Hello,

We are a university group that studies how people behave towards robots that look human. We work in museums, foyers and on small stages. We want a humanoid robot with a realistic adult head, two arms, five-fingered hands and a screen in its chest. An operator elsewhere speaks through it, and it copies the operator's arm and finger movements over the mobile network. We will build five a year.

Its eyes should be 1.4 to 1.7 m up. It should get about by itself at 0.3 m/s, indoors and on ramps of 1 in 20, and never drive off a stage. It must pass a 750 mm door with its arms down and stand in a van with 1.85 m of headroom. Two people lift it in, so 60 kg is the limit. People pose beside it, so its base may not be wider than its shoulders. One charge lasts a session of four hours; our chargers and spares are 24 V.

Each hand holds 0.3 kg, even at arm's length. From hanging, the arms should lift 130° forwards and 80° sideways at 60°/s, and the elbows bend 80° at 100°/s. The head turns 50° each way and nods 15°. The skin of the face wears, so we must be able to change it.

Visitors will touch and push it. A push of 100 N at shoulder height (1.4 m), from any side, must not topple it, and anything at sitting height must bear a child of 30 kg. A person beside it and an attendant further off must each be able to stop it, whatever the software is doing.

The screen is our 10.1 inch tablet, 235 × 143 × 9 mm, which standing visitors read and tap.

We have mills, lathes, a press brake, welding and an electronics bench. Local firms cast, mould, print, cut sheet, cut gears, make springs, laminate, coat and assemble circuit boards.

Regards

## Design

**What the arms and a push ask for**

I estimate 0.75 kg for an upper arm, 0.5 kg for a forearm and 0.35 kg for a hand. Stretched out level, their centres lie 0.13, 0.345 and 0.52 m from the shoulder, and the 0.3 kg load lies at 0.55 m. That makes 0.62 kg m, or 6.1 N m. The same sum about the elbow gives 2.5 N m. The push of 100 N at 1.4 m makes 140 N m at the floor, far more than anything the arms do. So the arms size the joints, and the push sizes the base.

**Standing legs on a rolling base**

Walking legs would need about a dozen more drives, and a walker falls when a stop cuts its power. I let the legs stand still in the well of a round tub, and the tub drives.

Two drive wheels fixed beside four castors would lose their grip at the foot of a ramp. With the front castors about 160 mm up a slope of 1 in 20, the floor at the drive wheels lies some 4 mm below the line between the castors. So four swivel castors carry the robot, and each 150 mm hub wheel trails on a sprung arm with 10 mm of travel up and down. The spring gives 149 N at 48 mm from the pin, which is 75 N at the wheel, 96 mm out. The motor's and arm's weight brings this to about 100 N, and to about 79 N at full droop. Two wheels at a friction of 0.5 then pull 79 N; the ramp asks for about 29 N, even if the robot weighs 60 kg.

**Catching a push**

The base may not be wider than the shoulders, which measure about 632 mm. Castors that reached this width would leave no room for a skirt round them. Instead a steel ring hangs 12 mm above the floor, and catches the robot once it tilts. It is 610 mm wide and 630 deep, with corners 330 mm from the centre, and the skirt flares out over it. On a ramp's foot the ring dips about 8 mm, so it stays clear.

After driving forwards, the worst direction is over a rear castor, whose wheel then trails outward, 248 mm from the centre. The ring touches after a tilt of 12 mm in 82 mm, or 8.3°. By then the mass centre, about 0.46 m up, has moved 66 mm outward, and the ring's edge is still 260 mm beyond it. From there the robot, at 58 kg, goes over at 569 N × 0.26 m / 1.4 m = 106 N. That holds for a push that grows slowly. Sideways, a sudden, lasting 100 N does 11 J before the ring touches, and lifting the mass takes only 6; with under 1 J of reserve left on the ring, the robot goes over. A round ring 596 mm across would touch only after 13.5°, and the robot would go over at 74 N. Below 55 kg it would need ballast to reach 100 N. I keep the weight low. The lower deck is 6 mm steel for that reason, and weighs about 10 kg. With 4 mm left at a ramp's foot, push and ramp must both be tested.

**A frame from floor to collar**

Two 560 mm decks stand 106 mm apart on six pillars, with the 98 mm battery between them. Two posts of 40 × 40 slotted aluminium profile carry an 8 mm pelvis plate and a spine of the same profile. The push puts about 60 N m into each post's foot. Four M6 screws 30 mm apart take it with about 1 kN in each loaded one. Slot nuts let trays and shells be fixed without welding. Two bent collar plates clamp the spine and carry the shoulders and neck.

**Shoulders with the wires inside**

A servo of 8.3 N m stall, which holds a third of that without end, gives 2.8 N m. That would do for the elbow, but not for the 6.1 N m at the shoulder. Gears of 18 and 64 teeth raise it to 9.3 N m for the forward lift, and 18 and 54 teeth to 7.9 N m for the sideways lift. The servo's 390°/s leaves 110°/s after the larger ratio, and I run it at 70. At stall the pinion's teeth carry 8.3 / 0.009 = 920 N on a 9 mm face, about 330 MPa at the root. Mild steel would yield, so the gears are hobbed from tempered 42CrMo4.

The shoulder is a square aluminium tube on two 6905 bearings, 16 mm between centres. The loaded arm held out sideways puts about 600 N on each, against a static rating of over 4 kN. They sit on a fixed steel axle with a 15 mm bore, through which the leads to everything beyond it pass. A solid axle would send them round the outside, where visitors could catch them. Beside the chest the tube wears a round sleeve, as its bare corners would close on a finger when the arm turns. The gap to the chest stays 2.5 mm at every angle.

Below the shoulder, a twist joint and the elbow use the same class of servo directly. The wrist has a 2.9 N m servo. At twist and wrist, paired bearings in a milled block carry the arm's weight, so the servo gives only torque.

**Fingers that close on something**

Each digit has one micro servo in the palm. Tendons would need return springs and retensioning; steel links push and pull, and crossed links curl the outer segments. The thumb's two joints turn together, so their levers to its pad, 45.5 and 13.5 mm, add up, and the servo's 0.23 N m gives about 4 N there. Two or more fingers oppose it. With rubber pads at a friction of 0.9 on both sides, the grip is about 7 N against the load's 2.9 N. Only a third of that lasts, so for long holds the object must rest on curled fingers.

**A face that comes off**

A painted hard face would look right only from afar. I use a 5 mm silicone skin, pressed in a mould, that buttons onto a printed skull by four studs. The eyes are printed resin with glass irises. Two small servos turn and nod the head. The wig is taped on.

The tablet's middle is 1.3 m up. A visitor's eyes lie about 0.3 m higher at 0.6 m distance, which is 27°, so the screen leans back 26°.

**Many shapes, few of each**

Five sets a year don't repay moulds for the shells. They are sintered in PA12 with 2.5 mm walls, 3 mm on the base and 2 mm on the hands, and all but the hands are painted. Sintered halves can differ by 0.9 mm in 300. So one round spigot locates each pair, and the other screws lie in slots that point at it. Flat metal is laser-cut, and bearing seats are milled or turned.

**Power, leads and stopping**

A 25.6 V, 25 Ah pack holds 640 Wh, which lasts 5.1 hours at 125 W. One of 20 Ah would last 4.1 hours when new, and miss the session as it aged. Servo power climbs one leg, the logic supply and signals the other. Each arm has three leads, and boards in the forearms and the back make the lower voltages.

A button on the back and a radio stop break both channels of a safety relay. It tells the wheels to halt at once, and cuts all drives after 0.5 s. No software takes part. A lidar looks ahead, and four sensors watch the floor.

**Building and service**

The lower deck is fitted out first, then the legs and upper deck, spine, collar, neck and shoulders. Each arm is built on the bench and hung in its yoke. The shells follow, with their screws mostly behind, and the head's skull and skin come last. The battery slides out through a rear door, and the fuses lie behind a front one.

**Check against the brief**

- Eye level: met, 1,527 mm (asked: 1,400 to 1,700). Headroom: met, about 1.66 m (1.85).
- Door: met, about 632 mm over the shoulders (750). Base narrower than shoulders: met, 610 mm.
- Mass: to be weighed; the pieces come to about 58 kg, and I allow 1 kg for the leads.
- Four hours at 24 V: to be tested; if the average is 125 W, a new battery lasts 5.1 hours, and an aged one 4.1 with a fifth of its charge gone. Your chargers: to be confirmed; the pack needs 29.2 V and at most 5 A.
- 0.3 m/s: met, the wheels reach 0.5. Ramp: met by calculation, but to be tested, as the ring clears its foot by only 4 mm.
- Stage edge: missed so far. The front sensors look 81 mm ahead of trailing castors, and I expect to halt in 45 mm. Just after a turn, or at a slanting edge, the lead is shorter, and nothing watches behind. Turned castors leave only about 45 mm, so it must creep until they trail again, at a speed to be found by tests on slanting edges. Floor sensors must be added behind; their places, their leads and their sockets on the power board have to be worked out.
- 0.3 kg a hand: to be tested. The shoulder's geared joints have torque to spare, but the elbow and the twist joint have only a tenth in hand, and that on estimated masses. The elbow hangs on its servo's own bearings, whose side load is to be tested. A pinch between fingertips meets it only briefly; a lasting hold on curled fingers is to be tested.
- Arm range and speed: met, 150° and 90° (130° and 80°) at 70 and 85°/s (60); elbow 92° (80°) at 120°/s (100).
- Head: met, 60° and 20° (50° and 15°).
- Changeable skin: met, it unbuttons once spectacles and wig are off.
- Push of 100 N: missed if sudden and lasting; wider-set castors and a lower, wider ring must be worked out together. For a slow push, about 106 N in the worst direction rests on estimated masses, and is to be tested. Castors start to lift well before that.
- Child on the tub: to be tested; a rib sees 12 MPa by calculation.
- Two stops without software: met beside the robot, by the button 1.27 m up; for the attendant, the radio stop's transmitter must still join the parts list.
- Remote operation: to be tested. Computer, modem, camera and speaker are fitted, but the copying of movements depends on software and the network.
- Tablet: met in size and height, but the frame hides 2 to 4 mm of its lit edge; the window must grow from 218 × 118 to about 224 × 127 mm.

Other weak spots: after a stop, raised arms sink slowly; if tests find them too quick, the braking resistor must change. The fingertips have about 4 mm of play, and the face doesn't move. A finger 50 mm from an elbow's axis could be squeezed with 166 N at stall; a torque limit or soft cover is needed there.

The model that follows doesn't have the rear floor sensors yet. They, the creeping speed and the sudden push hold up its release.

design.py (build123d, millimetres) builds the pieces and their assembly, and ends with product, the parts list, where each made piece names the folder of its shop programs. Part 1 of 5:

FILE: design.py
"""Show humanoid with a lifelike head: two five-axis arms, five-fingered hands and a chest tablet, on a wheeled tub."""

import math
from bisect import bisect
from collections import defaultdict
from contextlib import contextmanager
from functools import cache
from itertools import accumulate, cycle

from build123d import *


X, Y, Z, O = Vector(1, 0, 0), Vector(0, 1, 0), Vector(0, 0, 1), Vector(0, 0, 0)
FRONT = Plane.XZ  # outlines as seen from in front: (x, z), depth toward the viewer
SIDE = Plane.YZ  # outlines as seen from the robot's left: (y, z)
BOTH = (1, -1)


def sin(degrees):
    return math.sin(math.radians(degrees))


def cos(degrees):
    return math.cos(math.radians(degrees))


def four(u, v, centre=(0, 0)):
    return [(centre[0] + a * u, centre[1] + b * v) for a in BOTH for b in BOTH]


def circle(radius, count, start=0):
    turns = [math.radians(start + 360 * k / count) for k in range(count)]
    return [(radius * math.cos(t), radius * math.sin(t)) for t in turns]


def oblong(x0, x1, y0, y1, radius):
    return [(x0, y0, radius), (x1, y0, radius), (x1, y1, radius), (x0, y1, radius)]


def symmetric(half):
    return half + [(-p[0], *p[1:]) for p in half[::-1] if p[0]]


# Threads and shells
PITCH = {1.6: 0.35, 3: 0.5, 4: 0.7, 5: 0.8, 6: 1, 8: 1.25, 12: 1.75}
RUN_OUT = 3  # pitches drilled past a blind thread
M6_CLEAR, M6_SINK = 6.6, 11
WALL = 2.5
PILOT, SEAM_BOSS, SEAM_GRIP, SEAM_RECESS = 2.3, 10, 3, 1.2  # for 2.9 tapping screws
# Two sintered pieces differ by up to 0.9 in 300: one round hole locates them, and the others are slots that point at it
SPIGOT_SLOT, SHANK_SLOT, HEAD_SLOT, STUD_SLOT = (7.4, 5.8), (4.9, 3.2), (7.5, 6.4), (9, 7.4)  # length, width
HEAD_SLOT_FROM = 200  # over a shorter span a round counterbore leaves the head enough room

# Outer bodies. A row is (z, half width, front, back, fullness)
TORSO = [(966, 117, -85, 78, 3.4), (1010, 114, -84, 78, 3.4), (1070, 117, -85, 80, 3.4), (1130, 128, -89, 84, 3.4), (1190, 146, -93, 90, 3.4),
         (1240, 162, -92, 94, 3.4), (1290, 170, -84, 94, 3.4), (1318, 167, -75, 88, 3.3), (1335, 157, -66, 79, 3.2), (1344, 143, -58, 68, 3.2)]
PELVIS = [(822, 136, -56, 66, 4.2), (885, 139, -63, 72, 4.4), (925, 129, -74, 76, 4.2), (965.5, 115, -82, 76, 3.4)]
LEG = [(208, 54, -78, 56, 3.4), (250, 47, -70, 36, 3), (330, 49, -68, 36, 3), (400, 52, -72, 38, 3), (460, 51, -90, 28, 3), (525, 51, -108, 14, 3),
       (580, 56, -109, 18, 3), (640, 62, -104, 32, 3.1), (720, 67, -90, 52, 3.3), (790, 68, -77, 66, 3.5), (890, 66, -72, 68, 3.5)]
UPPER_ARM = [(-228, 43, -38, 43, 3), (-190, 46, -44, 45, 2.8), (-150, 48, -49, 47, 2.8), (-110, 48, -50, 48, 2.7), (-85, 47, -48, 47, 2.4), (-63, 45, -45, 45, 2.1)]
CAP = [(-70, 82, -54, 54, 2.8), (-45, 89, -55, 55, 2.7), (-20, 86, -53, 53, 2.7), (0, 76, -51, 51, 2.8), (20, 66, -49, 49, 3), (46, 56, -45, 45, 3)]
CAP_EDGE = [(-49, 8, 40), (-40, 42, 26), (22, 44, 40), (46, 14, 10), (47, 2), (100, 2), (100, -62), (50, -68, 100), (-10, -57, 14), (-32, -30, 60)]
CAP_CREASE, CAP_STEP = [(44, 4), (66, -16, 90), (81, -35, 40), (81, -72), (110, -72), (110, 4)], 0.7
FOREARM = [(-228, 33, 34), (-188, 36, 41), (-120, 42, 46), (-52, 47, 50), (-33, 47, 44)]  # z, half width, half depth
FOREARM_FACETS = [(0.12, -1), (0.84, -0.66), (1, -0.3), (1, 0.6), (0.55, 0.97), (-0.55, 0.97), (-1, 0.6), (-1, -0.5), (-0.66, -0.82)]
FOREARM_SLITS = [[(31, -58), (17, -76), (22, -196), (25, -160)], [(-5, -84), (-16, -112), (-7, -182)]]
FOREARM_BEVEL = [(-50, -68), (-37, -30), (-60, -30), (-60, -68)]  # y, z
FIN = [(-15, -34), (-11, -20), (-3, -34), (24, -38), (20, -80), (-2, -122), (-13, -112)]
FIN_SCREW = (50, -15.5, -39)
ELBOW_HORN = [(-37, [(42.5, -24), (47.5, -14.5), (44.5, -14.5), (40, -23)]), (-13, [(48.5, -20), (49, -18), (47, -18), (46.5, -20)])]  # z, corners
HAND_BACK = [(-86, 20, -37, 37, 3.2), (-72, 28, -39, 39, 3.2), (-50, 31, -40, 40, 3.2), (-25, 28, -39, 39, 3.4), (0, 21, -35, 35, 3.6)]

# Torso plates, as seen from in front
BELT_Z = 1186  # a seam between belly and chest, for the printer's room
ABDOMEN = symmetric([(25, 968), (45, 1005), (56, 1053), (64, 1143), (63, 1184, 8), (40, 1205, 12)])
ABDOMEN_LINES = [[(70, 1146), (38, 1129)], [(62, 1055), (32, 1043)]]
ABDOMEN_CROWN = [(960, -90, 14), (1045, -94, 31), (1130, -101, 38), (1186, -105, 40), (1207, -96, 36)]  # z, front, half width of the flat
FLANK = [(32, 968), (52, 1000, 60), (65, 1052, 100), (78, 1125, 30), (118, 1160, 60), (160, 1184), (160, 974), (108, 967)]
FLANK_LINES = [[(55, 1050), (170, 1072)], [(40, 984), (170, 1016)]]
FLANK_T, FLANK_BACK, FLANK_RIM, FLANK_RIM_H, FLANK_RIM_FROM, FLANK_EARS = 4, -12, 3, 1.2, 1080, (1050, 1177)
WAIST_STRIP, WAIST_Z = symmetric([(0, -95), (50, -89, 2), (50, -70)]), (966.1, 967.6)
COD = [(830, 20, -66), (856, 24, -77), (965.5, 51, -93)]  # z, half width, front
LEG_OPENING = [(23, 800), (25, 840), (172, 895), (200, 895), (200, 800)]

# Screen
SCREEN_LEAN, SCREEN_W, SCREEN_H, FRAME_T = 26, 218, 118, 4
SCREEN = Plane(Pos(0, -103, 1298) * Rot(90 - SCREEN_LEAN, 0, 0))
FRAME = symmetric([(130, -72, 6), (137, -48, 6), (154, -37, 5), (154, 36, 5), (137, 46, 6), (131, 71, 6)])
POD = [(-FRAME_T, symmetric([(133, -76), (140, -51), (156, -40), (156, 38), (139, 48), (133, 74)])),
       (-18, symmetric([(135, -84), (143, -56), (159, -44), (159, 40), (141, 50), (134, 74)])),
       (-75, symmetric([(118, -68), (134, -56), (150, -42), (156, 30), (140, 50), (130, 62)]))]

# Legs
LEG_X, POST_Y = 99, -25
KNEE_Z = 560  # a seam between shin and thigh, for the printer's room
KNEE = symmetric([(14, 480), (36, 522), (42, 590), (30, 622), (12, 636)])
KNEE_WINDOW = symmetric([(8, 494), (27, 527), (33, 588), (23, 614), (8, 625)])
KNEE_FACE = [(-40, 470), (-108, 470), (-120, 540), (-126, 615), (-118, 650), (-40, 650)]
KNEE_WING = [(-125, 492), (-70, 498), (-46, 506, 10), (-40, 526, 10), (-52, 546, 10), (-80, 556), (-125, 585)]
KNEE_PIVOT = (-57, 526)
HIP = [(786, 76, -88, 77, 24), (806, 74, -86, 75, 22), (900, 74, -84, 76, 22)]  # z, half width, front, back, corner
HIP_EDGE = [(-90, 786), (-74, 788), (-46, 803), (22, 820, 30), (54, 798), (90, 794), (90, 910), (-90, 910)]
HIP_LEDGE = [(100, 0), (-64, 0, 20), (-95, -15), (-95, 80), (100, 80)]  # it falls to the front
HIP_SLOPE, HIP_TOP, HIP_RECESS, HIP_LIP = 20.4, 864.5, (-25, 17), 3
HIP_BARREL, HIP_BARREL_D, HIP_BARREL_SPAN, HIP_CORNER, HIP_BLEND = (0, -71, -3), 21, (-50, 33), 14, 4

# Base
BASE_Y, TUB_R, TUB_Z, SKIRT_R, STEP_Z, HEM_Z = 38, 263, 400, 292, 300, 30
WELL, WELL_BLEND = symmetric([(178, -132, 130), (228, 20, 120), (228, 94, 10)]), 3
HORN = [(26, 0), (84, 32, 6), (106, 32, 6), (114, 0)]  # y, height over the deck

# Shoulders and arms
SHOULDER_AT, SWEEP, DROOP = (105, -19, 1396), 16, 4
BOX, BOX_WALL, BOX_LENGTH = 65, 3, 159
ROLL_X, TWIST_X, UPPER_LENGTH, FORE_LENGTH = 127, 16, 230, 231
POSE = {1: dict(pitch=2, roll=-1, twist=18, elbow=0, wrist=0), -1: dict(pitch=5, roll=4, twist=-16, elbow=2, wrist=-12)}

# Head, about a point at eye level
HEAD_AT = (0, 6, 1527)
HEAD = [(-116, 16, -82, -56, 2.2), (-112, 30, -92, -34, 2.2), (-104, 44, -97, -6, 2.2), (-92, 56, -98, 32, 2.25), (-80, 65, -98, 64, 2.35),
        (-65, 71, -99, 82, 2.4), (-45, 76, -97, 90, 2.45), (-20, 80, -93, 94, 2.5), (0, 80, -91, 96, 2.5), (20, 79, -94, 99, 2.5),
        (45, 78, -92, 99, 2.4), (70, 71, -83, 92, 2.3), (90, 57, -66, 77, 2.2), (103, 37, -42, 54, 2.1), (109, 18, -18, 30, 2)]
FEATURES = [  # swellings of the face, on both sides: x, z, half width, half height, rise
    (0, -10, 7, 17, 6), (0, -27, 9.5, 12, 9), (0, -39, 11, 7.5, 11), (15, -43, 6, 5.5, 8),  # nose
    (31, 2, 17, 10, -5), (35, 0, 12, 7, 3), (32, 17, 20, 7, 2), (46, -34, 19, 24, 5.5),  # sockets, lids, brows, cheeks
    (7, -62, 11, 4.5, 4.6), (0, -73, 15, 4.8, 7), (0, -67.5, 20, 2, -4.5), (24, -67, 4, 5, -1.8), (0, -82, 18, 4, -1.5), (0, -97, 18, 9, 3)]  # lips, chin
EYE_X, EYE_Y, EYE_R, IRIS_D, LID_W, LID_H = 35, -66, 17, 13, 29, 10.5
EAR_AT, EAR_FLARE, EAR_LEAN, EAR_ROOT, EAR_PAD = (77, 22, -8), 42, 14, (75.6, 80.2), (-4, 27, -26, 12, 5)
EAR = Pos(EAR_AT) * Rot(-EAR_LEAN, 0, -EAR_FLARE)
HAIR = [(-40, 80, -70, 96, 2.4), (-22, 85, -82, 107, 2.45), (5, 92, -96, 124, 2.6), (30, 100, -104, 134, 2.6), (60, 100, -105, 134, 2.5),
        (88, 89, -95, 120, 2.45), (108, 70, -74, 100, 2.4), (122, 46, -46, 70, 2.2), (129, 12, 0, 30, 2)]
FRINGE = [(-69, -60), (-72, 18), (-62, 30), (-56, 28), (-42, 55), (-34, 38), (-29, 44), (-22, 27), (-14, 31), (-3, 21), (5, 31), (12, 25), (24, 33), (31, 27),
          (42, 33), (50, 26), (62, 14), (67, 26), (73, 16), (69, -60)]
HAIR_LINE = [(-130, 12), (-52, 14), (-34, 4), (-24, -26), (-8, -28), (-6, 18, 8), (10, 30, 12), (36, 26, 14), (42, -30, 20), (60, -60), (-130, -60)]
BEHIND_EAR = oblong(20, 57, -26, 27, 16)
BROW = [(14, 15, 1.5), (19, 16.5, 3.2), (30, 19, 3.6), (42, 20, 3.2), (52, 18.5, 2.4), (59, 15, 1)]  # x, z, half height
SCARF = [(0, 72), (10, 84), (22, 88), (29, 86), (35, 99), (44, 104), (52, 100), (56, 93), (63, 98), (73, 97), (82, 88)]  # height, radius
SCARF_AT, SCARF_TILT = (0, 26, 1360), 16

# The output points along +z from the case's top at z = 0; the case runs toward +y
SERVO_W, SERVO_NOSE, SERVO_TAIL, SERVO_H = 40, 18, 38, 40
SERVO_SIDE = [(-8, -32), (28, -8), (-8, -8)]  # y, z of the M3 holes in each side
SERVO_REAR = four(14, 22, (0, 10))
SMALL_W, SMALL_NOSE, SMALL_TAIL, SMALL_H = 25, 10, 35, 32
SMALL_SIDE = [(-3, -24), (9, -8)]
DISC_D, DISC_H, DISC_PILOT, DISC_HOLES = 23, 5, 6, circle(7, 4, 45)
SOCKET_X, SOCKET_Y, SOCKET_STEP, SMALL_SOCKET_X = 9, 29, 10, 6
SPLINE_ROOT, SPLINE_D, SPLINE_TEETH, SPLINE_FROM, SPLINE_TO = 8.1, 10.1, 28, 3, 15  # serration DIN 5481, 8 x 10
SPLINE_ROOM = 0.1  # on the radius of the pinion's serration, for 0.07 between the flanks; the end screw clamps it to the shaft's shoulder

# Bearings: bore, outside, width
TWIST_BEARING, PITCH_BEARING, BEARING_GRIP = (20, 32, 7), (25, 42, 9), 0.01  # shafts k5, seats M6
TWIST_JOURNAL, PITCH_JOURNAL = ((size[0] + BEARING_GRIP) / 2 for size in (TWIST_BEARING, PITCH_BEARING))
TWIST_BORE, PITCH_BORE = (size[1] - BEARING_GRIP for size in (TWIST_BEARING, PITCH_BEARING))
HEX_AF, HEX_HOLE, HEX_END, HEX_TIGHT, HEX_LEAD = 12.7, 12.75, 12.5, 12.48, 0.8  # the roll shaft's ends are milled to a press fit in the cheeks
ROLL_BEARING_D, ROLL_BEARING_W, ROLL_FLANGE = 28.58, 8, 1.6
PCB_T, PCB_SPACER, TIE_HOLE = 1.6, 6, 6

BLACK, SILVER, PALE, WHITE, FLESH = "#1d1d20 paint", "#c9cacf paint", "#d8d4ce paint", "#e9e7e3 plastic", "#f0c9b0 plastic"
ANODISED = "#232326 anodised aluminium"
TAPS, REAMED = {}, {}  # each piece's tapped holes and dowel holes: size, mouth, way in, depth
DOWEL_FIT = 0.02  # a dowel's hole is reamed this much under size in the piece that keeps it, and over size in the other
DOWEL_POSITION = 0.04  # the zone in which one small jig holds the dowel holes of a spindle's flange and of its mate
SHEET_DOWEL_HOLES = (4.02, 4.1)  # in the large sheets the first dowel of a pair locates, and the second only clocks

# Chassis, about the base's centre
DECK_D, DECK_T, LOWER_Z, PILLAR_D, PILLAR_H = 560, 6, 90, 20, 106
DECK_Z, FLOOR_Z = LOWER_Z + DECK_T, LOWER_Z + 2 * DECK_T + PILLAR_H
PILLARS = [(255, 0), (-255, 0), *four(188, 188)]
WHEEL_D, WHEEL_W, WHEEL_X, AXLE_D, AXLE_FLATS, AXLE_REACH = 150, 46, 205, 16, 14, 70
CLAMP_X, CLAMP_W, CLAMP_L, CLAMP_H, CLAMP_GAP, CLAMP_SPOT, CLAMP_HOLES = 155, 40, 48, 14.8, 0.4, 1, four(11, 15)  # the screws are drawn to 3 N m
CLAMP, CLAMP_DEEP = oblong(-CLAMP_W / 2, CLAMP_W / 2, -CLAMP_L / 2, CLAMP_L / 2, 3), (AXLE_FLATS - CLAMP_GAP) / 2
CLAMP_SEAT = oblong(-CLAMP_W / 2 - 7, CLAMP_W / 2 + 7, -AXLE_D / 2 - 0.1, AXLE_D / 2 + 0.1, 6)
CASTORS, CASTOR_D, CASTOR_TRAIL, STEM_D, STEM_L = symmetric([(149, -178), (164, 164)]), 63, 22, 12, 25
SWING_L, SWING_H, SWING_NOSE, SWING_NOSE_W, SWING_ANGLE, SWING_FLOOR, SWING_HOLE = 96, 26, 12, 28, 6, 5, 14
SWING_Z = (WHEEL_D - CLAMP_GAP) / 2 - SWING_H
SWING_PIN, SWING_PIN_DROP, BUSH_D, BUSH_L, BUSH_FLANGE = (10, 45), LOWER_Z - SWING_Z - SWING_H / 2, 12, 10, (18, 1)
HANGER_W, HANGER_L, HANGER_H, HANGER_BRIDGE, HANGER_GRIP, HANGER_HOLES, HANGER_DOWELS = 46, 34, 40, 12, 6, four(8, 9), [(0, 13), (0, -13)]
HANGER_GAP = SWING_NOSE_W + 2 * BUSH_FLANGE[1] + 0.2
SPRING_Y, SPRING_POCKET, SPRING_WIRE, SPRING_D, SPRING_COILS, SPRING_FREE = -48, 30, 2.8, 26, 6, 54  # 149 N as fitted, 8.4 N/mm
SPRING_FITTED = LOWER_Z - SWING_Z - SWING_FLOOR
BUMP_D, BUMP_L, DROOP_D, DROOP_L, STOP_WASHER = 19, 30.2, 10, 47.3, (6.4, 18, 1.6)
# A ring just above the floor catches the robot when a push has tilted it, and takes knocks before the skirt does
RING_R, RING_SIDE, RING_END, RING_W, RING_T, RING_Z, RING_LUG, RING_REACH, RING_CORNER, RING_POSTS = 330, 305, 315, 20, 10, 12, 13, 44, 4, symmetric([(88, -254), (249, -102), (249, 102), (105, 248)])
RING_POST_L, RING_EDGE = LOWER_Z - RING_Z - RING_T, 0.5
FLARE_BACK, FLARE_LIP, FLARE_RUN, FLARE_TOP = 5, 33, 35, 53  # the skirt flares out over the ring, and ends below the lidar's slot
BATTERY_Y, BATTERY_SIZE, HOOP_T, HOOP_W, HOOP_TOP, HOOP_PLAY, BAR_Z = 125, (166, 230, 98), 8, 14, 6, 0.5, 24
HOOP_X, HOOP_Y = (BATTERY_SIZE[0] + HOOP_W) / 2 + HOOP_PLAY, (BATTERY_SIZE[1] - HOOP_T) / 2
DRIVER_Y, DRIVER_SIZE, DRIVER_HOLES = -52, (130, 97, 31), four(71, 35)
POWER_Y, POWER_BOARD, POWER_HOLES = -174, (166, 126), four(78, 58) + [(0, 58), (0, -58)]
MAIN_FUSE, SERVO_FUSE, FUSE_PEG = (-58, 35), (44, 20), 2.4
SAFETY_AT, RADIO_AT, SAFETY_SIZE, RADIO_SIZE, SAFETY_HOLES = (-124, 90), (124, 90), (90, 45, 60), (90, 45, 30), [(51, 0), (-51, 0)]
LIDAR_AT, LIDAR_SIZE, LIDAR_HOLES, LIDAR_BEAM = (0, -254), (40, 40, 22), [(25, 0), (-25, 0)], 30
# The floor sensors lie ahead of and outside every wheel; their angles are from the front toward the left
EDGE_ANGLES, EDGE_R = {"left front": 27.5, "right front": -27.5, "left side": 59, "right side": -59}, 267
EDGE_SENSORS, EDGE_SIZE, EDGE_HOLES, SENSOR_HOLE = [(EDGE_R * sin(a), -EDGE_R * cos(a)) for a in EDGE_ANGLES.values()], (20, 16, 14), [(15, 0), (-15, 0)], 14
WHEEL_LEAD_HOLES, PANEL_LEAD_HOLES, LEAD_HOLE_D = [(116, -78), (-116, -78)], [(150, 128), (-150, 128)], 26
PANEL_Y, PANEL_W, PANEL_H, PANEL_T, PANEL_FOOT = 266, 160, 76, 2, 30
PANEL_LINE = [(-PANEL_FOOT, PANEL_T / 2), (-PANEL_T / 2, PANEL_T / 2), (-PANEL_T / 2, PANEL_H)]
PANEL_SCREWS, PANEL_PITCH, PANEL_HOLE_Z, BARREL_D, BARREL_L = [(-73, -20), (73, -20)], 36, 44, 22, 30
PANEL_PARTS = {piece: (k - 1.5) * PANEL_PITCH for k, piece in enumerate(("Main switch", "Charging socket", "Reset button", "Brake release switch"))}
DOOR, DOOR_CLEAR, DOOR_SCREW, DOOR_SCREW_Z, INSERT_D, INSERT_L = (104, DECK_Z, 200), 88, 19.5, 148, 5, 6
# Skirt and tub are in quarters, for the printer's room
COVER_WALL, LUG_T, SKIRT_LUG_R, SKIRT_LUG_ANGLES, SKIRT_WEB_ANGLES = 3, 4, 250, (12, 78), (12, 24, 66, 78)
TUB_HEM, TUB_RIB, FRONT_RIBS, REAR_RIBS, CROSS_RIB = STEP_Z - 8, 45, (14, 75, 135), (14, 140, 190), 170  # a child may sit on the tub
TUB_SEAM, TUB_SCREW, TUB_LUGS = 25, (243, 12), [(26, -121), (209, 10), (212, 82), (30, 83)]
TUB_SLOT, LAMP_AT, LAMP_SIZE = oblong(30, 128, 134, 160, 8), (-88, 204), 54

# Posts and spine: 40 x 40 profile with 8 mm slots
POST, POST_BORE, POST_HOLES, SLOT_LIP, NUT_BALL_D, NUT_BALL_Y = 40, 6.8, four(15, 15), 4.3, 4, 6.5
POST_SLOT = [(4.1, 20), (4.1, 20 - SLOT_LIP), (10, 20 - SLOT_LIP), (10, 13), (4.8, 7.8)]
POST_FACE = [(18.5, 20), *symmetric(POST_SLOT), (-18.5, 20)]
POST_OUTLINE = [(x * c - y * s, x * s + y * c) for c, s in ((1, 0), (0, 1), (-1, 0), (0, -1)) for x, y in POST_FACE]
PELVIS_Z, PELVIS_T, SPINE_TOP = 900, 8, 1305
LEG_POST_L, SPINE_L = PELVIS_Z - FLOOR_Z, SPINE_TOP - PELVIS_Z - PELVIS_T
LEG_WIRE_Y = POST_Y - POST / 2 - 6
SHIN_NUTS, THIGH_NUTS, PELVIS_NUTS, TRAY_NUTS, COLLAR_NUTS = (280, 480), (620, 800), (925, 950), (985, 1220), (1262, 1290)

# Electronics on the trays, as (x, z)
SHEET_T, TRAY = 3, oblong(-90, 90, 974, 1232, 8)
COMPUTER_Z, COMPUTER_SIZE, COMPUTER_HOLES = 1046, (120, 96, 36), four(66, 36)
MODEM_AT, SPEAKER_AT, UNIT_SIZE, UNIT_HOLES = (-53, 1196), (53, 1196), (46, 44, 20), [(28, 0), (-28, 0)]
SERVO_BOARD_AT, SERVO_BOARD, SERVO_BOARD_HOLES = (0, 1090), (120, 96), four(55, 43)
NECK_BOARD_AT, LIMB_BOARD, LIMB_BOARD_HOLES = (0, 1182), (46, 68), four(18.5, 29.5)
THERMAL_PAD = (40, 20)  # the neck's board has two servos on one converter, and sheds its heat into the tray through this pad
BELLY_MOUNTS, CHEST_MOUNTS, COLLAR_MOUNTS = four(78, 82, (0, 1078)), [(78, 1214), (-78, 1214)], [(0, 1320)]
TRAY_TIE_Z, LEG_TIES, COLLAR_TIE = (1135, 1190), (260, 405, 550, 695, 840), (26.5, 1323)
DECK_TIES, TRUNK_TIE, PANEL_TIE = {"trunk": (142, -120), "safety": (91, -36), "sensor": (178, -156)}, (157, 10), (112, 180)
TRAY_TIES, STOP_TIE = [(s * 82, z) for s in BOTH for z in TRAY_TIE_Z], (-60, 1190)

# Shoulder gears, their teeth coated with lithium EP grease at assembly
MODULE, PINION_TEETH, PITCH_TEETH, ROLL_TEETH, BACKLASH = 1, 18, 64, 54, 0.06

# Shoulder pitch, along the axis from the box's inner end: the box turns on a fixed hollow axle, and the drive lies below the jaw's sweep
BOX_START, PITCH_SPACER, PITCH_LIP, PITCH_LIP_D, PITCH_SEAT = 1, 7, 2, 38, -3
PITCH_END = PITCH_SEAT + 2 * PITCH_BEARING[2] + PITCH_SPACER
PITCH_GEAR_FROM, PITCH_GEAR_TO, PITCH_GEAR_BORE, PITCH_HUB_D, PITCH_GEAR_SCREWS = -12, -3, 36, 58, circle(25.5, 6)
PITCH_CENTRES = MODULE * (PINION_TEETH + PITCH_TEETH) / 2
BRACKET_FROM, BRACKET_BACK, BRACKET_FACE, BRACKET_TOP, FOOT_TOP, FOOT_UNDER = -56, -21, -13, 18, -13, SERVO_NOSE - PITCH_CENTRES
FOOT_MID, FOOT_SCREWS, FOOT_DOWELS, FOOT_DOWEL = (FOOT_TOP + FOOT_UNDER) / 2, (-33, -44), (-25, -52), (4, 10)
STUB_BORE, BORE_EDGE, STUB_PILOT, STUB_FLANGE_D, STUB_SHOULDER, STUB_SCREWS, STUB_END = 15, 0.6, 18, 34, 29, circle(12.5, 4, 45), PITCH_END + 4
STUB_GROOVE, STUB_CLIP = 23.9, 1.2  # DIN 471, 25 x 1.2
STOP_R, STOP_PIN, STOP_PROUD, STOP_SLOT, STOP_DEEP, STOP_OVER = 22.5, (5, 12), 4, 6, 3.5, 2
GUARD_GAP, GUARD_T, GUARD_EAR, GUARD_SCREW, GUARD_PEG = 0.7, 1.3, 25, (-17, -6), (-20, -44)
COLLAR_FROM, COLLAR_TO, COLLAR_REACH, TONGUE_W, WING_TO, WING_TIE = 1250, 1334, 6, 50, BRACKET_FACE - 2.5, (-42, -89)

# Shoulder roll but for the two screws in the box's face
BOX_SCREWS, ROLL_SPOT, ROLL_SPOT_D = [(15, 16), (15, -16)], 0.3, 32
ROLL_SERVO_X = ROLL_X - MODULE * (PINION_TEETH + ROLL_TEETH) / 2
BOX_IN, ROLL_IN = BOX / 2 - BOX_WALL, BOX / 2 - ROLL_SPOT + ROLL_FLANGE - ROLL_BEARING_W
WHEEL_FACE, WHEEL_COLLAR, WHEEL_COLLAR_D, WHEEL_HUB, WHEEL_HUB_D, SET_SCREW_L, THRUST_T, SLEEVE_BORE = 10, 0.6, 18, 10, 25, 6, 1.8, 15
ROLL_SEAT, BOX_END_SCREWS = ROLL_BEARING_D - 0.02, [(152, 20), (152, -6)]
BOX_SEAT, BOX_SEAT_R, BOX_SEAT_L, END_BLOCK_W, END_BLOCK_LEAD = 60, 5, PITCH_END + PITCH_LIP - BOX_START, 59.92, 0.8  # the tube's mouth is milled for its end block
# The box's lower corner is cut off inside the cap, so that the yoke's web keeps 14 mm from it through the whole roll
BOX_END, BOX_RELIEF, CABLE_SLOT, SHROUD_T, SHROUD_GAP = BOX_START + BOX_LENGTH, 19, 8, 1.5, 1
BOX_SWEEP = 48.5  # the chest keeps this far from the pitch axis, 2.5 mm clear of the box's round sleeve
SLEEVE_R, SLEEVE_FROM, SLEEVE_TO, SLEEVE_RIM = 46, 2, 54, 6
BOX_CORNER = [(BOX_END - BOX_RELIEF, -BOX / 2), (BOX_END, BOX_RELIEF - BOX / 2), (BOX_END, -BOX / 2)]
CHEEK_Y, CHEEK_T, WEB_Z, WEB_T, WEB_SCREWS = ROLL_IN + ROLL_BEARING_W + THRUST_T, 5, -60, 10, (-14, 5, 24)
CHEEK = [(-20, 20, 19), (19, 20, 19), (32, WEB_Z + 12, 20), (32, WEB_Z - 1, 3), (-22, WEB_Z - 1, 3)]
WEB = [(-22, -CHEEK_Y, 2), (32, -CHEEK_Y, 2), (47, -8, 3), (47, 8, 3), (32, CHEEK_Y, 2), (-22, CHEEK_Y, 2)]
WEB_CLIP, CLIP_REACH, CLIP_BORE, BOX_TIE = Plane((WEB[2][0], 0, WEB_Z + WEB_T / 2), Z, X), 6.5, 4, (112, 5)
CAP_SCREWS, ROLL_SHAFT_L = [(-15, -24), (18, -30)], 2 * (CHEEK_Y + CHEEK_T)

# The spindle unit of arm twist, wrist and neck, along z from its servo's top
BLOCK_SIZE, BLOCK_FROM, BLOCK_TO, BLOCK_LIP_D, TWIST_SPACER, TWIST_GROOVE, TWIST_CLIP = (40, 50), 2, 29, 29, 8, 33.7, 1.2
BLOCK_SEAT, BLOCK_MID = DISC_H + 2 * TWIST_BEARING[2] + TWIST_SPACER, (BLOCK_FROM + BLOCK_TO) / 2
BLOCK_NARROW, BLOCK_WIDE = 20, 8  # screws from the middle, on the faces 40 and 50 apart
SPINDLE_L, SPINDLE_FLANGE_D, SPINDLE_FLANGE_T, SPINDLE_SEAT, SPINDLE_HOLES = 45, 38, 6, 31, four(7.5, 13)  # four M3 on a 30 mm circle
SPINDLE_BORE, SPINDLE_DOWELS, SPINDLE_DOWEL = 20, [(0, 14.5), (0, -14.5)], (3, 10)
SPINDLE = [(9.6, DISC_H), (TWIST_JOURNAL, DISC_H + 0.4), (TWIST_JOURNAL, BLOCK_SEAT), (12, BLOCK_SEAT), (12, SPINDLE_L - SPINDLE_FLANGE_T), (SPINDLE_FLANGE_D / 2 - 0.5, SPINDLE_L - SPINDLE_FLANGE_T),
           (SPINDLE_FLANGE_D / 2, SPINDLE_L - SPINDLE_FLANGE_T + 0.5), (SPINDLE_FLANGE_D / 2, SPINDLE_L)]
ADAPTER_SIZE, ADAPTER_T, ADAPTER_SCREWS, FLANGE_GRIP, FLANGE_HOLE, FLANGE_SINK = (SMALL_W, 36), 12, (5.5, -5.5), 6.5, 3.4, 6

# Upper arm and forearm inside their shells
TWIST_Z = WEB_Z - SPINDLE_L
UPPER_PLATE = [(25, TWIST_Z + BLOCK_TO, 3), (25, -98, 10), (18, -112, 10), (18, -244, 4), (-18, -244, 4), (-18, -140, 10), (-34, -122, 6), (-34, -106, 6), (-25, -96, 6), (-25, TWIST_Z + BLOCK_TO, 3)]
UPPER_MOUNTS, UPPER_WINDOW, TIE_BAR_AT, TIE_POST = [(0, -153), (0, -187)], oblong(-10, 4, -180, -160, 5), (12, -172), 9
ELBOW_R, ELBOW_TOP, FORK_X = 38, 20, SERVO_H / 2 + DISC_H
WRIST_Z = SPINDLE_L - FORE_LENGTH
FORE_PLATE = symmetric([(15, 15, 14), (15, -20, 30), (13, -40, 30), (14, WRIST_Z - BLOCK_TO + 4, 3)])
FORE_BOARD_Y, FORE_BOARD_Z, CROSS_BAR_Y, FORE_MOUNTS, FORE_TIES = -5, -88, 6, [(0, -76), (0, -136)], [(-6, -34), (-6, -148)]

# Ranges from the hanging arm, and the servos' stall torques in N m; they bear a third of that without end
ARM_RANGES = {"pitch": (-45, 150), "roll": (-1, 90), "twist": (-90, 90), "elbow": (0, 92), "wrist": (-90, 90)}
JOINT_NAMES = {"pitch": "shoulder pitch", "roll": "shoulder roll", "twist": "arm twist", "elbow": "elbow", "wrist": "wrist roll"}
ARM_STALL, SMALL_STALL, FINGER_STALL, GEAR_EFFICIENCY = 8.3, 2.9, 0.23, 0.95

# Hand, from the wrist flange: x toward its back
FINGERS = {"index": (-27, -92), "middle": (-9, -96), "ring": (9, -94), "little": (27, -87)}  # y and z of the knuckles
THUMB_AT, THUMB_TURN, THUMB_OPEN = (-23, -44, -48), 160, 60  # the thumb swings out from the palm, and faces the fingers
FIRST_L, MIDDLE_L, TIP_L, FINGER_R, LINK_POSE, FINGER_TRAVEL = 32, 23, 21, 7.5, 7, 80
FINGER_POSE = {1: 15, -1: 4}
TONGUE, FORK, LINK_Y, LINK_T, LINK_W = 1.8, 4.1, 2.95, 1.5, 4.2  # half widths of tongue and fork; the links lie between them
PIN_D, PIN_WAY, PIVOT_L, CRANK_PIN_L, KNURL_L = 2, 3.3, 14, 5, 2.8
PIN_TIGHT, LINK_HOLE, PIVOT_HOLE = 1.95, 2.03, 2.04  # all reamed: where nylon grips a pin, and where steel and nylon turn on one
CRANK_R, CRANK_FIXED, CRANK_DRIVEN, HORN_R, HORN_START = 5, 61, 161, 7, -40
PUSH_SHORT, PUSH_LONG, PUSH_BOW = 26, 60, 3.6
MICRO_W, MICRO_NOSE, MICRO_TAIL, MICRO_H, HORN_TOP = 12, 6, 17, 24, 3.3
KNUCKLE_FOOT, KNUCKLE_SCREW = (-8, 0, -7, 7, 10.5, 18), 14.2
PALM_X, PALM_SEAM, WRIST_BOSS = -11, 6.1, -16
PALM_SIDE_END = FINGERS["index"][1] + KNUCKLE_FOOT[4] - 0.3  # the walls beside the outer fingers end while they are still 0.9 thick
PALM_BOARD_AT, PALM_BOARD, PALM_BOARD_HOLES = (14, -30), (32, 32), [(0, 9), (0, -9)]
PALM_INLET, INLET_PEGS, INLET_PEG_D = (-2, 0), [(-7.2, 2.5), (-7.2, -2.5)], 1.7  # Nano-Fit header
PALM_SOCKETS = [(-1, 10), (-1, -10), (1, 10), (1, 0), (1, -10)]  # edge and y of the fingers' sockets
HAND_SCREWS, THUMB_SCREWS, HAND_WIRE_Y, SMALL_PILOT = [(0, -74), (26, -7)], [(-13, 14.5), (-22, 14.5)], -25, 1.75
THENAR, THUMB_COVER_T, THUMB_SERVO_ROOM = oblong(-27.5, 9.5, 10.2, 46, 4), 5.5, 0.3
PAD_D, PAD_T, FIRST_PAD, TIP_PAD, PALM_PADS = 9, 1, 16, 13.5, [(y, z) for y in (-16, 2, 20) for z in (-48, -64)]  # at a friction of 0.9 the hand grips 7 N

# Neck and skull
NECK_Z, NOD_Z, NECK_TIE_Z, NECK_YAW, NECK_PITCH = 1375, 1472, 1442, 60, 20
NECK = Pos(0, 0, NECK_Z) * Rot(0, 0, 90)
HEAD_FORK_T, HEAD_FORK_X, HEAD_FORK_Y, HEAD_FORK_W, HEAD_FORK_SCREWS = 3, SMALL_H / 2 + DISC_H, -30, 26, four(9, 10, (0, 27))
HEAD_FORK_LINE = symmetric([(HEAD_FORK_X + HEAD_FORK_T / 2, 12), (HEAD_FORK_X + HEAD_FORK_T / 2, HEAD_FORK_Y - HEAD_FORK_T / 2)])
SKIN_T, SKIN_BACK, SKULL_SEAM, SKULL_SCREWS = 5, 3, 10, [(62, 40), (-62, 40), (62, -30), (-62, -30)]
JAW_LINE = [(130, -72), (SKIN_BACK, -72), (-22, -82, 30), (-57, -90), (-82, -130), (130, -130)]
NAPE_LAND = 2  # the hatch's lower edge ends in an upright land
SKIN_STUDS, SKIN_STUD_D = [(-12, -40), (-12, 25)], 7  # y, z on each side: the skin buttons into the skull
ROOT_D, ROOT_L = 1.5, 5.5  # holes for the eyebrows' tufts
LENS_Y, LENS_W, LENS_H, LENS_T, LENS_Z, TEMPLE_Z = -101, 50, 27, 1.5, -4, 5

# Seams and screws of the shells. Seam screws are (across, z)
TORSO_SEAM = Plane((0, 14, 0), -X, Y)
BELLY_SCREWS, CHEST_SCREWS, PELVIS_SCREWS = symmetric([(106, 995), (128, 1165)]), symmetric([(142, 1205), (160, 1295)]), [(111, 948), (-111, 948), (0, 830)]
NECK_OPENING, TABLET, TABLET_PAD, FRAME_SCREWS = symmetric([(60, -42, 10), (103, -55, 4), (119, 14), (100, 40, 20)]), (235, 143, 9), 2, four(142, 26)
TABLET_AT = SCREEN.location * Pos(0, (FRAME[0][1] + FRAME[5][1]) / 2)  # a 16:9 panel, lit over 222.7 x 125.3; the frame's window masks its rim
STOP_BUTTON, STOP_PAD_D, STOP_WALL = Plane((0, 97, 1270), -X, Y), 48, 4  # it stands proud of the back, at chest height
CAMERA, CAMERA_D, CAMERA_L = Plane((0, -124.5, 1220.5), X, -Y), 8, 22  # behind a pinhole under the screen
ABDOMEN_PLATES = [f"{place} abdomen plate" for place in ("Lower", "Middle", "Upper")]
ABDOMEN_STUDS = [[(0, 990), (0, 1025)], [(0, 1062), (0, 1110)], [(25, 1160), (-25, 1160)]]
FLANK_STUDS, KNEE_STUDS, HIP_STUDS = [(72, 1020), (90, 1110)], [(31, 526), (-31, 526)], [(-30, 820), (34, 836)]
STUD_D, STUD_L, STUD_ROOM, STUD_HOLE, MOUNT_GRIP = 7, 6.5, 0.7, 3.5, 4
LEG_SEAM, SHIN_SCREWS, THIGH_SCREWS = Plane((0, POST_Y, 0), -X, Y), symmetric([(39, 260), (42, 470)]), symmetric([(50, 610), (59, 770)])
HIP_PLANE, HIP_BACK, THIGH_DROP = Pos(0, 0, HIP_TOP) * Rot(0, -HIP_SLOPE, 0), 10, 9
UPPER_SEAM, UPPER_SEAM_SCREWS = Plane(O, (-1, 1, 0), (1, 1, 0)), [(41, -82), (44, -160), (-44, -160)]
ELBOW_ARCH = [(-70, -172), (-40, -178, 20), (-24, -196, 20), (-19, -235), (-70, -235)]
ARCH_SCREWS, ARCH_BOSS = [Vector(s * 43.5, -18, -200) for s in BOTH], 9
BICEPS_RIBS, RIB_SPAN, RIB_W, RIB_SAG = (-95, -124, -153), (-36, 27), 3, 9
FORE_SEAM, FORE_SEAM_SCREWS = Plane(O, (-cos(53), -sin(53), 0), (-sin(53), cos(53), 0)), [(40, -58), (-40, -58), (35, -132), (-35, -132)]


# ---------------------------------------------------------------- Modelling tools

ADD, CUT, KEEP = Mode.ADD, Mode.SUBTRACT, Mode.INTERSECT


def brick(x0, x1, y0, y1, z0, z1):
    return Solid.make_box(abs(x1 - x0), abs(y1 - y0), abs(z1 - z0), Plane((min(x0, x1), min(y0, y1), min(z0, z1))))


def rod(at, way, d, length, start=0):
    """A cylinder that begins `start` along `way` from a point."""
    return Solid.make_cylinder(d / 2, length, Plane(Vector(at) + way * start, z_dir=way))


def profile(outline):
    """A face through corners (u, v) or (u, v, radius)."""
    with BuildSketch(mode=Mode.PRIVATE) as sketch:
        turn = sum(a[0] * b[1] - a[1] * b[0] for a, b in zip(outline, outline[1:] + outline[:1]))
        Polygon(*[p[:2] for p in outline[::1 if turn > 0 else -1]], align=None)
        for u, v, radius in (p for p in outline if len(p) == 3):
            fillet(sketch.vertices().sort_by_distance((u, v, 0))[0], radius)
    return sketch.face()


def prism(plane, outline, start, end):
    face = outline if isinstance(outline, Face) else profile(outline)
    return Solid.extrude(plane.offset(start) * face, plane.z_dir * (end - start))


def turned(outline):
    """A solid of revolution about Z from corners (radius, z)."""
    return Solid.revolve(Plane.XZ * profile(outline), 360, Axis.Z)


def bores(holes):
    """Tapped holes (d, mouth, way, depth), plain at their major diameter."""
    return [rod(at, way, d, depth) for d, at, way, depth in holes]


def blind(holes):
    """Blind tapped holes, with the tap drill's run-out and point."""
    out = []
    for d, at, way, depth in holes:
        core, drilled = (d - PITCH[d]) / 2, depth + RUN_OUT * PITCH[d]
        out.append(Plane(at, z_dir=way) * turned([(0, 0), (d / 2, 0), (d / 2, depth), (core, depth), (core, drilled), (0, drilled + 0.6 * core)]))
    return out


def pointed(holes):
    """Blind dowel holes, with the drill's point."""
    return [Plane(at, z_dir=way) * turned([(0, 0), (d / 2, 0), (d / 2, depth), (0, depth + 0.3 * d)]) for d, at, way, depth in holes]


def hexagon(across):
    return circle(across / 2 / cos(30), 6)


def serration(play):
    step, tip, root = 360 / SPLINE_TEETH, SPLINE_D / 2 - play, SPLINE_ROOT / 2 - play
    return [(r * cos((k + f) * step), r * sin((k + f) * step)) for k in range(SPLINE_TEETH) for r, f in ((root, -0.42), (tip, -0.08), (tip, 0.08), (root, 0.42))]


def between(rows, keys, key):
    """The row at `key`, on curves that pass through the given rows and never overshoot them."""
    rates = [[(v - u) / (k1 - k0) for u, v in zip(a, b)] for a, b, k0, k1 in zip(rows, rows[1:], keys, keys[1:])]
    slopes = [rates[0], *([2 * p * q / (p + q) if p * q > 0 else 0 for p, q in zip(a, b)] for a, b in zip(rates, rates[1:])), rates[-1]]
    k = min(max(bisect(keys, key) - 1, 0), len(rows) - 2)
    h = keys[k + 1] - keys[k]
    t = (key - keys[k]) / h
    return [(1 + 2 * t) * (1 - t) ** 2 * a + t * (1 - t) ** 2 * h * p + t * t * (3 - 2 * t) * b + t * t * (t - 1) * h * q
            for a, b, p, q in zip(rows[k], rows[k + 1], slopes[k], slopes[k + 1])]


def row_at(rows, z):
    return between(rows, [r[0] for r in rows], z)


def on_row(row, angle):
    """The point of a row (z, half width, front, back, fullness) at an angle from the front toward +x."""
    z, half, front, back, n = row
    reach = (abs(sin(angle)) ** n + abs(cos(angle)) ** n) ** (-1 / n)
    return Vector(half * reach * sin(angle), (front + back) / 2 - (back - front) / 2 * reach * cos(angle), z)


def skin_y(rows, x, z, side=-1):
    """Where the front (-1) or back (1) of a body lies."""
    _, half, front, back, n = row_at(rows, z)
    return (front + back) / 2 + side * (back - front) / 2 * (1 - abs(x / half) ** n) ** (1 / n)


def closed(points):
    return Wire([Edge.make_spline(points, periodic=True, parameters=list(range(len(points) + 1)))])


def spread(rows, grow, count):
    """Rows at even steps along the surface, moved out by `grow`."""
    keys = [0, *accumulate(math.hypot(b[0] - a[0], max(abs(v - u) for u, v in zip(a[1:4], b[1:4]))) for a, b in zip(rows, rows[1:]))]
    even = [between(rows, keys, keys[-1] * k / (count - 1)) for k in range(count)]
    out = []
    for a, row, b in zip(even[:1] + even, even, even[1:] + even[-1:]):
        by = [grow * min(math.hypot(1, (b[i] - a[i]) / (b[0] - a[0])), 3) for i in (1, 2, 3)]
        out.append([row[0], row[1] + by[0], row[2] - by[1], row[3] + by[2], row[4]])
    return out


def hull(rows, grow=0, count=14):
    """A smooth upright body through rows; a smaller one is the room inside, and runs past both ends."""
    even = spread(rows, grow, count)
    even[0][0] -= 0.5 * (grow < 0)
    even[-1][0] += 0.5 * (grow < 0)
    return Solid.make_loft([closed([on_row(row, 173 + 15 * k) for k in range(24)]) for row in even])


def faceted(levels, plane=Plane.XY):
    """A body with creases, through outlines given as (height, corners)."""
    return Solid.make_loft([plane * Wire.make_polygon([(u, v, w) for u, v in corners]) for w, corners in levels], ruled=True)


def one(shape):
    return max(shape.solids(), key=lambda solid: solid.volume)


def hollow(outer, room, inside=()):
    """A shell, with the bosses and ribs that stand in its room."""
    return one(outer.cut(*(room.cut(*inside) if inside else room).solids()))


def seam_bosses(seam, spots):
    return [seam * rod((u, v, 0), Z, SEAM_BOSS, 300, -150) for u, v in spots]


def locating_hole(size, spot, datum, start, end, near=0):
    """Along z: a round hole within `near` of the datum, and further off a slot (length, width) that points at it."""
    if math.dist(spot, datum) <= near:
        return rod(spot, Z, size[1], end - start, start)
    with BuildSketch(mode=Mode.PRIVATE) as slot:
        SlotOverall(*size)
    return prism(Plane(spot, Vector(datum) - Vector(spot), Z), slot.face(), start, end)


def half_shell(whole, seam, spots, heads):
    """One half of a shell. The half with the screws' heads has counterbores, the other pilot holes in locating spigots."""
    with BuildPart(mode=Mode.PRIVATE) as half:
        add(whole)
        add(seam * brick(-2000, 2000, -2000, 2000, 0, -500 if heads else 500), mode=CUT)
        if heads:
            for size, *span in ((SPIGOT_SLOT, -1, SEAM_RECESS), (SHANK_SLOT, 0, SEAM_GRIP), (HEAD_SLOT, SEAM_GRIP, 160, HEAD_SLOT_FROM)):
                add([seam * locating_hole(size, spot, spots[0], *span) for spot in spots], mode=CUT)
        else:
            at = [seam.location * Pos(u, v) for u, v in spots]
            add([a * turned([(0, -1), (2.7, -1), (2.7, 0.6), (2.3, 1), (0, 1)]) for a in at])
            add([a * rod(O, -Z, PILOT, 9, -1.5) for a in at], mode=CUT)
    return one(half.part)


def mirrored(piece):
    with BuildPart(mode=Mode.PRIVATE) as other:
        add(piece.mirror(Plane.YZ))
    return other.part


# ---------------------------------------------------------------- Outer bodies


@cache
def torso_body(grow=0):
    return hull(TORSO, grow, 20)


@cache
def leg_body(grow=0):
    return hull(LEG, grow, 20)


@cache
def upper_arm_body(grow=0):
    return hull(UPPER_ARM, grow, 10)


def forearm_body(grow=0):
    levels = [(z, [(u * (w + grow), v * (d + grow)) for u, v in FOREARM_FACETS]) for z, w, d in FOREARM]
    return faceted(levels).cut(Pos(0, -grow, 0) * prism(SIDE, FOREARM_BEVEL, -60, 60))


def hip_body(grow=0):
    halves = {z: [(w - c + grow / 2, y0 - grow), (w + grow, y0 + c - grow / 2), (w + grow, y1 - c + grow / 2), (w - c + grow / 2, y1 + grow)] for z, w, y0, y1, c in HIP}
    return Solid.make_loft([Pos(0, 0, z) * profile(symmetric([(*p, HIP_CORNER + grow) for p in half])).outer_wire() for z, half in halves.items()], ruled=True)


def hip_barrel(start, end):
    """A length of the mock hinge on top of the thigh."""
    return HIP_PLANE * rod(HIP_BARREL, X, HIP_BARREL_D, end - start, start)


def cod_body(grow=0):
    return faceted([(z, symmetric([(0, y - 3 - grow), (w + grow, y + 3 - grow), (w + 10 + grow, -40)])) for z, w, y in COD])


def band(line, width):
    """The outline of a groove that follows a line from left to right."""
    return [(u, v + width / 2) for u, v in line] + [(u, v - width / 2) for u, v in line[::-1]]


def relief(x, z):
    return sum(rise * math.exp(-((x - at) / wide) ** 2 - ((z - level) / high) ** 2) for u, level, wide, high, rise in FEATURES for at in {u, -u})


def face_y(x, z):
    return skin_y(HEAD, x, z) - relief(x, z)


@cache
def head_body():
    """The sculpted head: sections lie closest at both ends, then at the mouth, and their points closest at the nose."""
    levels, z = [], HEAD[0][0]
    while z < HEAD[-1][0] - 1:
        levels.append(z)
        z += min(2.2 + max(z + 55, 0) / 22, 1.5 + (HEAD[-1][0] - z) / 5, 1 + (z - HEAD[0][0]) / 6)
    angles = [180 * (0.3 * t + 0.7 * t ** 3) for t in (k / 22 - 1 for k in range(44))]
    sections = []
    for z in [*levels, HEAD[-1][0]]:
        points = [on_row(row_at(HEAD, z), a) for a in angles]
        points = [p - Y * relief(p.X, z) * min(1, max(0, 3 * cos(a))) for p, a in zip(points, angles)]
        sections.append(Wire([Edge.make_spline(points, periodic=True, parameters=[*angles, 180])]))
    return Solid.make_loft(sections)

@cache
def ear_body():
    """The left ear: a dished leaf that leans back and stands off the head."""
    def rim(size, depth, shift=0):
        return closed([Vector(depth, 13 + shift + size * u, size * v) for u, v in ((-19, 0), (-15, 20), (2, 31), (16, 22), (17, 2), (9, -16), (0, -30), (-13, -24))])
    leaf = Solid.make_loft([rim(0.8, -6), rim(0.96, -3), rim(1, 1), rim(0.92, 4)])
    dish = Solid.make_loft([rim(0.3, -2.5, -1), rim(0.58, 0), rim(0.74, 4.5)])
    return EAR * one(leaf.cut(dish))


def eye_opening(side):
    with BuildSketch(mode=Mode.PRIVATE) as lids:
        with BuildLine():
            inner, outer = (side * (EYE_X - LID_W / 2), -1.5), (side * (EYE_X + LID_W / 2), 0)
            ThreePointArc(inner, (side * EYE_X, LID_H / 2 - 0.5), outer)
            ThreePointArc(outer, (side * EYE_X, -LID_H / 2 - 0.5), inner)
        make_face()
        fillet(lids.vertices(), 0.8)
    return prism(FRONT, lids.face(), -EYE_Y, 110)


@cache
def abdomen_bodies():
    crown = faceted([(z, symmetric([(flat, y), (flat + 45, y + 11), (flat + 45, -60)])) for z, y, flat in ABDOMEN_CROWN])
    with BuildPart(mode=Mode.PRIVATE) as plate:
        add(crown)
        add(prism(FRONT, ABDOMEN, 50, 120), mode=KEEP)
        add([prism(FRONT, band(symmetric(line), 3.5), 50, 120) for line in ABDOMEN_LINES], mode=CUT)
        add([prism(Plane.XY, WAIST_STRIP, *WAIST_Z), brick(-20, 20, -88, -70, WAIST_Z[0], ABDOMEN[0][1] + 1)])
    return plate.part.solids().sort_by(Axis.Z)


@cache
def flank_body():
    with BuildPart(mode=Mode.PRIVATE) as plate:
        add(prism(FRONT, FLANK, -FLANK_BACK, 120))
        add(torso_body(FLANK_T + FLANK_RIM_H), mode=KEEP)
        field = (Pos(FLANK_RIM, 0, -FLANK_RIM) * prism(FRONT, FLANK, 0, 130)).fuse(brick(0, 200, -130, 0, 950, FLANK_RIM_FROM))
        add(field.cut(torso_body(FLANK_T)), mode=CUT)  # leaves a rim along the upper edge
        for line in FLANK_LINES:
            add(prism(FRONT, band(line, 2), 0, 130).cut(torso_body(FLANK_T - 1.5)), mode=CUT)
    return one(plate.part)


@cache
def knee_body():
    with BuildPart(mode=Mode.PRIVATE) as guard:
        add(prism(FRONT, KNEE, 60, 140))
        add(prism(SIDE, KNEE_FACE, -60, 60), mode=KEEP)
        add(one(leg_body(3.5) & prism(SIDE, KNEE_WING, -80, 80)))
        add(rod((0, *KNEE_PIVOT), X, 20, 118, -59))
        add([rod((s * 57, *KNEE_PIVOT), X * s, 7, 3) for s in BOTH], mode=CUT)
        add(prism(FRONT, KNEE_WINDOW, 50, 150), mode=CUT)
    return one(guard.part)


@cache
def hip_guard_body():
    outline = prism(FRONT, HIP_EDGE, -100, 100)
    with BuildPart(mode=Mode.PRIVATE) as guard:
        add(hip_body())
        add(HIP_PLANE * prism(SIDE, HIP_LEDGE, -120, 120), mode=CUT)
        fillet(guard.edges(Select.NEW), HIP_BLEND)
        add(hip_body(HIP_LIP / 2).cut(Pos(0, 0, HIP_LIP) * outline))
        add(outline, mode=KEEP)
        add(hip_barrel(*HIP_BARREL_SPAN))
        add(HIP_PLANE * brick(*HIP_RECESS, -82, -40, -22, 10), mode=CUT)
    return one(guard.part)


@cache
def tub_body(grow=0):
    """The tub about the base's centre, with a horn on each side of the well."""
    r, top = TUB_R + grow, TUB_Z + grow
    with BuildPart(mode=Mode.PRIVATE) as tub:
        add(turned([(0, 190 + grow), (r, 190 + grow), (r, 450), (0, 450)]))
        deck = [(-300, top), *[(y + grow * (y > 100), top + rise, *r) for y, rise, *r in HORN], (300, top)]
        add([prism(SIDE, [*deck, (300, 460), (-300, 460)], -300, 300), brick(-226 + 2 * grow, 226 - 2 * grow, -300, 300, top, 460)], mode=CUT)
    return one(tub.part)


@cache
def hair_body():
    sections = []
    for row in spread(HAIR, 0, 15):
        points = []
        for k in range(96):
            angle = 180 + 3.75 * k + 0.12 * row[0]
            lock = 0.016 * (-1) ** k * (0.7 + 0.5 * sin(47 * k)) + 0.012 * sin(5 * angle + 2 * row[0])
            p, middle = on_row(row, angle), Vector(0, (row[2] + row[3]) / 2, row[0])
            points.append(middle + (p - middle) * (1 + lock))
        sections.append(closed(points))
    return Solid.make_loft(sections)


@cache
def scarf_body():
    sections = []
    for k in range(24):
        level = SCARF[-1][0] * k / 23
        wave = 4 * sin(180 * k / 23)
        radius = row_at(SCARF, level)[1]
        sections.append(closed([Vector(radius * sin(a), radius * cos(a), level + wave * sin(2 * a + 3 * level)) for a in range(0, 360, 20)]))
    return Pos(SCARF_AT) * Rot(SCARF_TILT, 0, 0) * Solid.make_loft(sections)


def arm_frames(side):
    """The frames of an arm's links, drawn as for the left arm."""
    a = POSE[side]
    root = Pos(SHOULDER_AT) * Rot(0, 0, -SWEEP) * Rot(0, DROOP, 0)
    shoulder = root * Rot(-a["pitch"], 0, 0)
    yoke = shoulder * Pos(ROLL_X, 0, 0) * Rot(0, -DROOP - a["roll"], 0)
    upper = yoke * Pos(TWIST_X, 0, 0) * Rot(0, 0, a["twist"])
    fore = upper * Pos(0, 0, -UPPER_LENGTH) * Rot(-a["elbow"], 0, 0)
    return root, shoulder, yoke, upper, fore, fore * Pos(0, 0, -FORE_LENGTH) * Rot(0, 0, a["wrist"])


# ---------------------------------------------------------------- Standard parts and servos

SCREW_HEADS = {"ISO4762": {3: (5.5, 3), 4: (7, 4), 5: (8.5, 5), 6: (10, 6), 8: (13, 8)}, "ISO7380": {3: (5.7, 1.65), 4: (7.6, 2.2), 5: (9.5, 2.75)},
               "TAPPING": {2.2: (4.2, 1.8), 2.9: (5.5, 2.4)}}


def make_screw(standard, d, length):
    across, high = SCREW_HEADS[standard][d]
    r, point = across / 2, (0.8 * d, 0.1 * d) if standard == "TAPPING" else (0.12 * d, 0.38 * d)
    rim, crown = {"ISO4762": (0.9, 0.9), "ISO7380": (0.3, 0.45)}.get(standard, (0.55, 0.62))
    with BuildPart() as screw:
        add(turned([(0, -length), (point[1], -length), (d / 2, point[0] - length), (d / 2, 0), (r, 0), (r, rim * high), (crown * r, high), (0, high)]))
        with BuildSketch(Plane.XY.offset(high)):
            RegularPolygon(d * (0.46 if standard == "ISO4762" else 0.36), 6)
        extrude(amount=-0.55 * high, mode=CUT)
    return screw.part


def make_ring(bore, outside, length, edge=0):
    with BuildPart() as ring:
        with BuildSketch():
            Circle(outside / 2)
            Circle(bore / 2, mode=CUT)
        extrude(amount=length)
        if edge:
            chamfer(ring.edges().filter_by(GeomType.CIRCLE), edge)
    return ring.part


def make_dowel(d, length):
    with BuildPart() as dowel:
        add(rod(O, Z, d, length))
        chamfer(dowel.edges().filter_by(GeomType.CIRCLE), d / 10)
    return dowel.part


def make_set_screw(d, length):
    with BuildPart() as screw:
        add(turned([(0, -length), (0.38 * d, -length), (d / 2, 0.12 * d - length), (d / 2, 0), (0, 0)]))
        add(prism(Plane.XY, hexagon(d / 2), -0.58 * d, 0), mode=CUT)
    return screw.part


def make_insert():
    with BuildPart() as insert:
        add(rod(O, -Z, INSERT_D, INSERT_L))
        add(rod(O, -Z, 4, INSERT_L), mode=CUT)
    return insert.part


def make_pin(d, length):
    # Knurled at its upper end; the crests, which stand 0.05 proud, are drawn at the pin's diameter
    with BuildPart() as pin:
        add(rod(O, Z, d, length))
        chamfer(pin.edges().filter_by(GeomType.CIRCLE), 0.2)
        with Locations((0, 0, length)), PolarLocations(d / 2, 8):
            Box(0.16, 0.16, 2 * KNURL_L, rotation=(0, 0, 45), mode=CUT)
    return pin.part


def make_inner_ring(bore, outside, width):
    return make_ring(bore, bore + 0.32 * (outside - bore), width)


def make_outer_ring(bore, outside, width):
    """With the balls and their shields, which stand back from the faces."""
    a, b, c = (bore + 0.32 * (outside - bore)) / 2 + 0.03, outside / 2 - 1.6, outside / 2
    with BuildPart() as ring:
        add(turned([(a, 0.3), (b, 0.3), (b, 0), (c, 0), (c, width), (b, width), (b, width - 0.3), (a, width - 0.3)]))
    return ring.part


def make_circlip(groove, thick):
    with BuildPart() as clip:
        with BuildSketch():
            Circle(groove / 2)
            Circle(groove / 2 - 3, mode=CUT)
            with Locations((0, groove / 2)):
                Rectangle(8, 12, mode=CUT)
        extrude(amount=thick)
    return clip.part


def side_taps(width, spots):
    return [(3, (s * width / 2, y, z), X * -s, 6.5) for s in BOTH for y, z in spots]


def disc_taps(height):
    return [(3, (x, y, z), way, DISC_H - 0.4) for x, y in DISC_HOLES for z, way in ((DISC_H, -Z), (-height - DISC_H, Z))]


TAPS["Shoulder servo"] = side_taps(SERVO_W, SERVO_SIDE) + [(3, (x, y, -SERVO_H), Z, 6) for x, y in SERVO_REAR]
TAPS["Shoulder servo shaft"] = [(4, (0, 0, SPLINE_TO - 0.2), -Z, 10)]
TAPS["Arm servo"], TAPS["Small servo"] = side_taps(SERVO_W, SERVO_SIDE), side_taps(SMALL_W, SMALL_SIDE)
TAPS["Arm servo output"], TAPS["Small servo output"] = disc_taps(SERVO_H), disc_taps(SMALL_H)


def servo_case(width, nose, tail, height):
    return prism(Plane.XY, symmetric([(width / 2, -nose, 4), (width / 2, tail, 4)]), -height, 0)


def make_shoulder_servo():
    with BuildPart() as case:
        add(servo_case(SERVO_W, SERVO_NOSE, SERVO_TAIL, SERVO_H))
        add([rod(O, -Z, 14.06, 14), *bores(TAPS["Shoulder servo"])], mode=CUT)
        with Locations(*[(s * SOCKET_X, SERVO_TAIL, -SERVO_H / 2) for s in BOTH]):
            Box(7.4, 12.6, 7.4, mode=CUT)  # Micro-Fit sockets
    return case.part


def make_shoulder_servo_shaft():
    with BuildPart() as shaft:
        add([rod(O, Z, 14, 14 + SPLINE_FROM, -14), prism(Plane.XY, serration(0.01), SPLINE_FROM, SPLINE_TO - 0.2)])
        add(bores(TAPS["Shoulder servo shaft"]), mode=CUT)
    return shaft.part
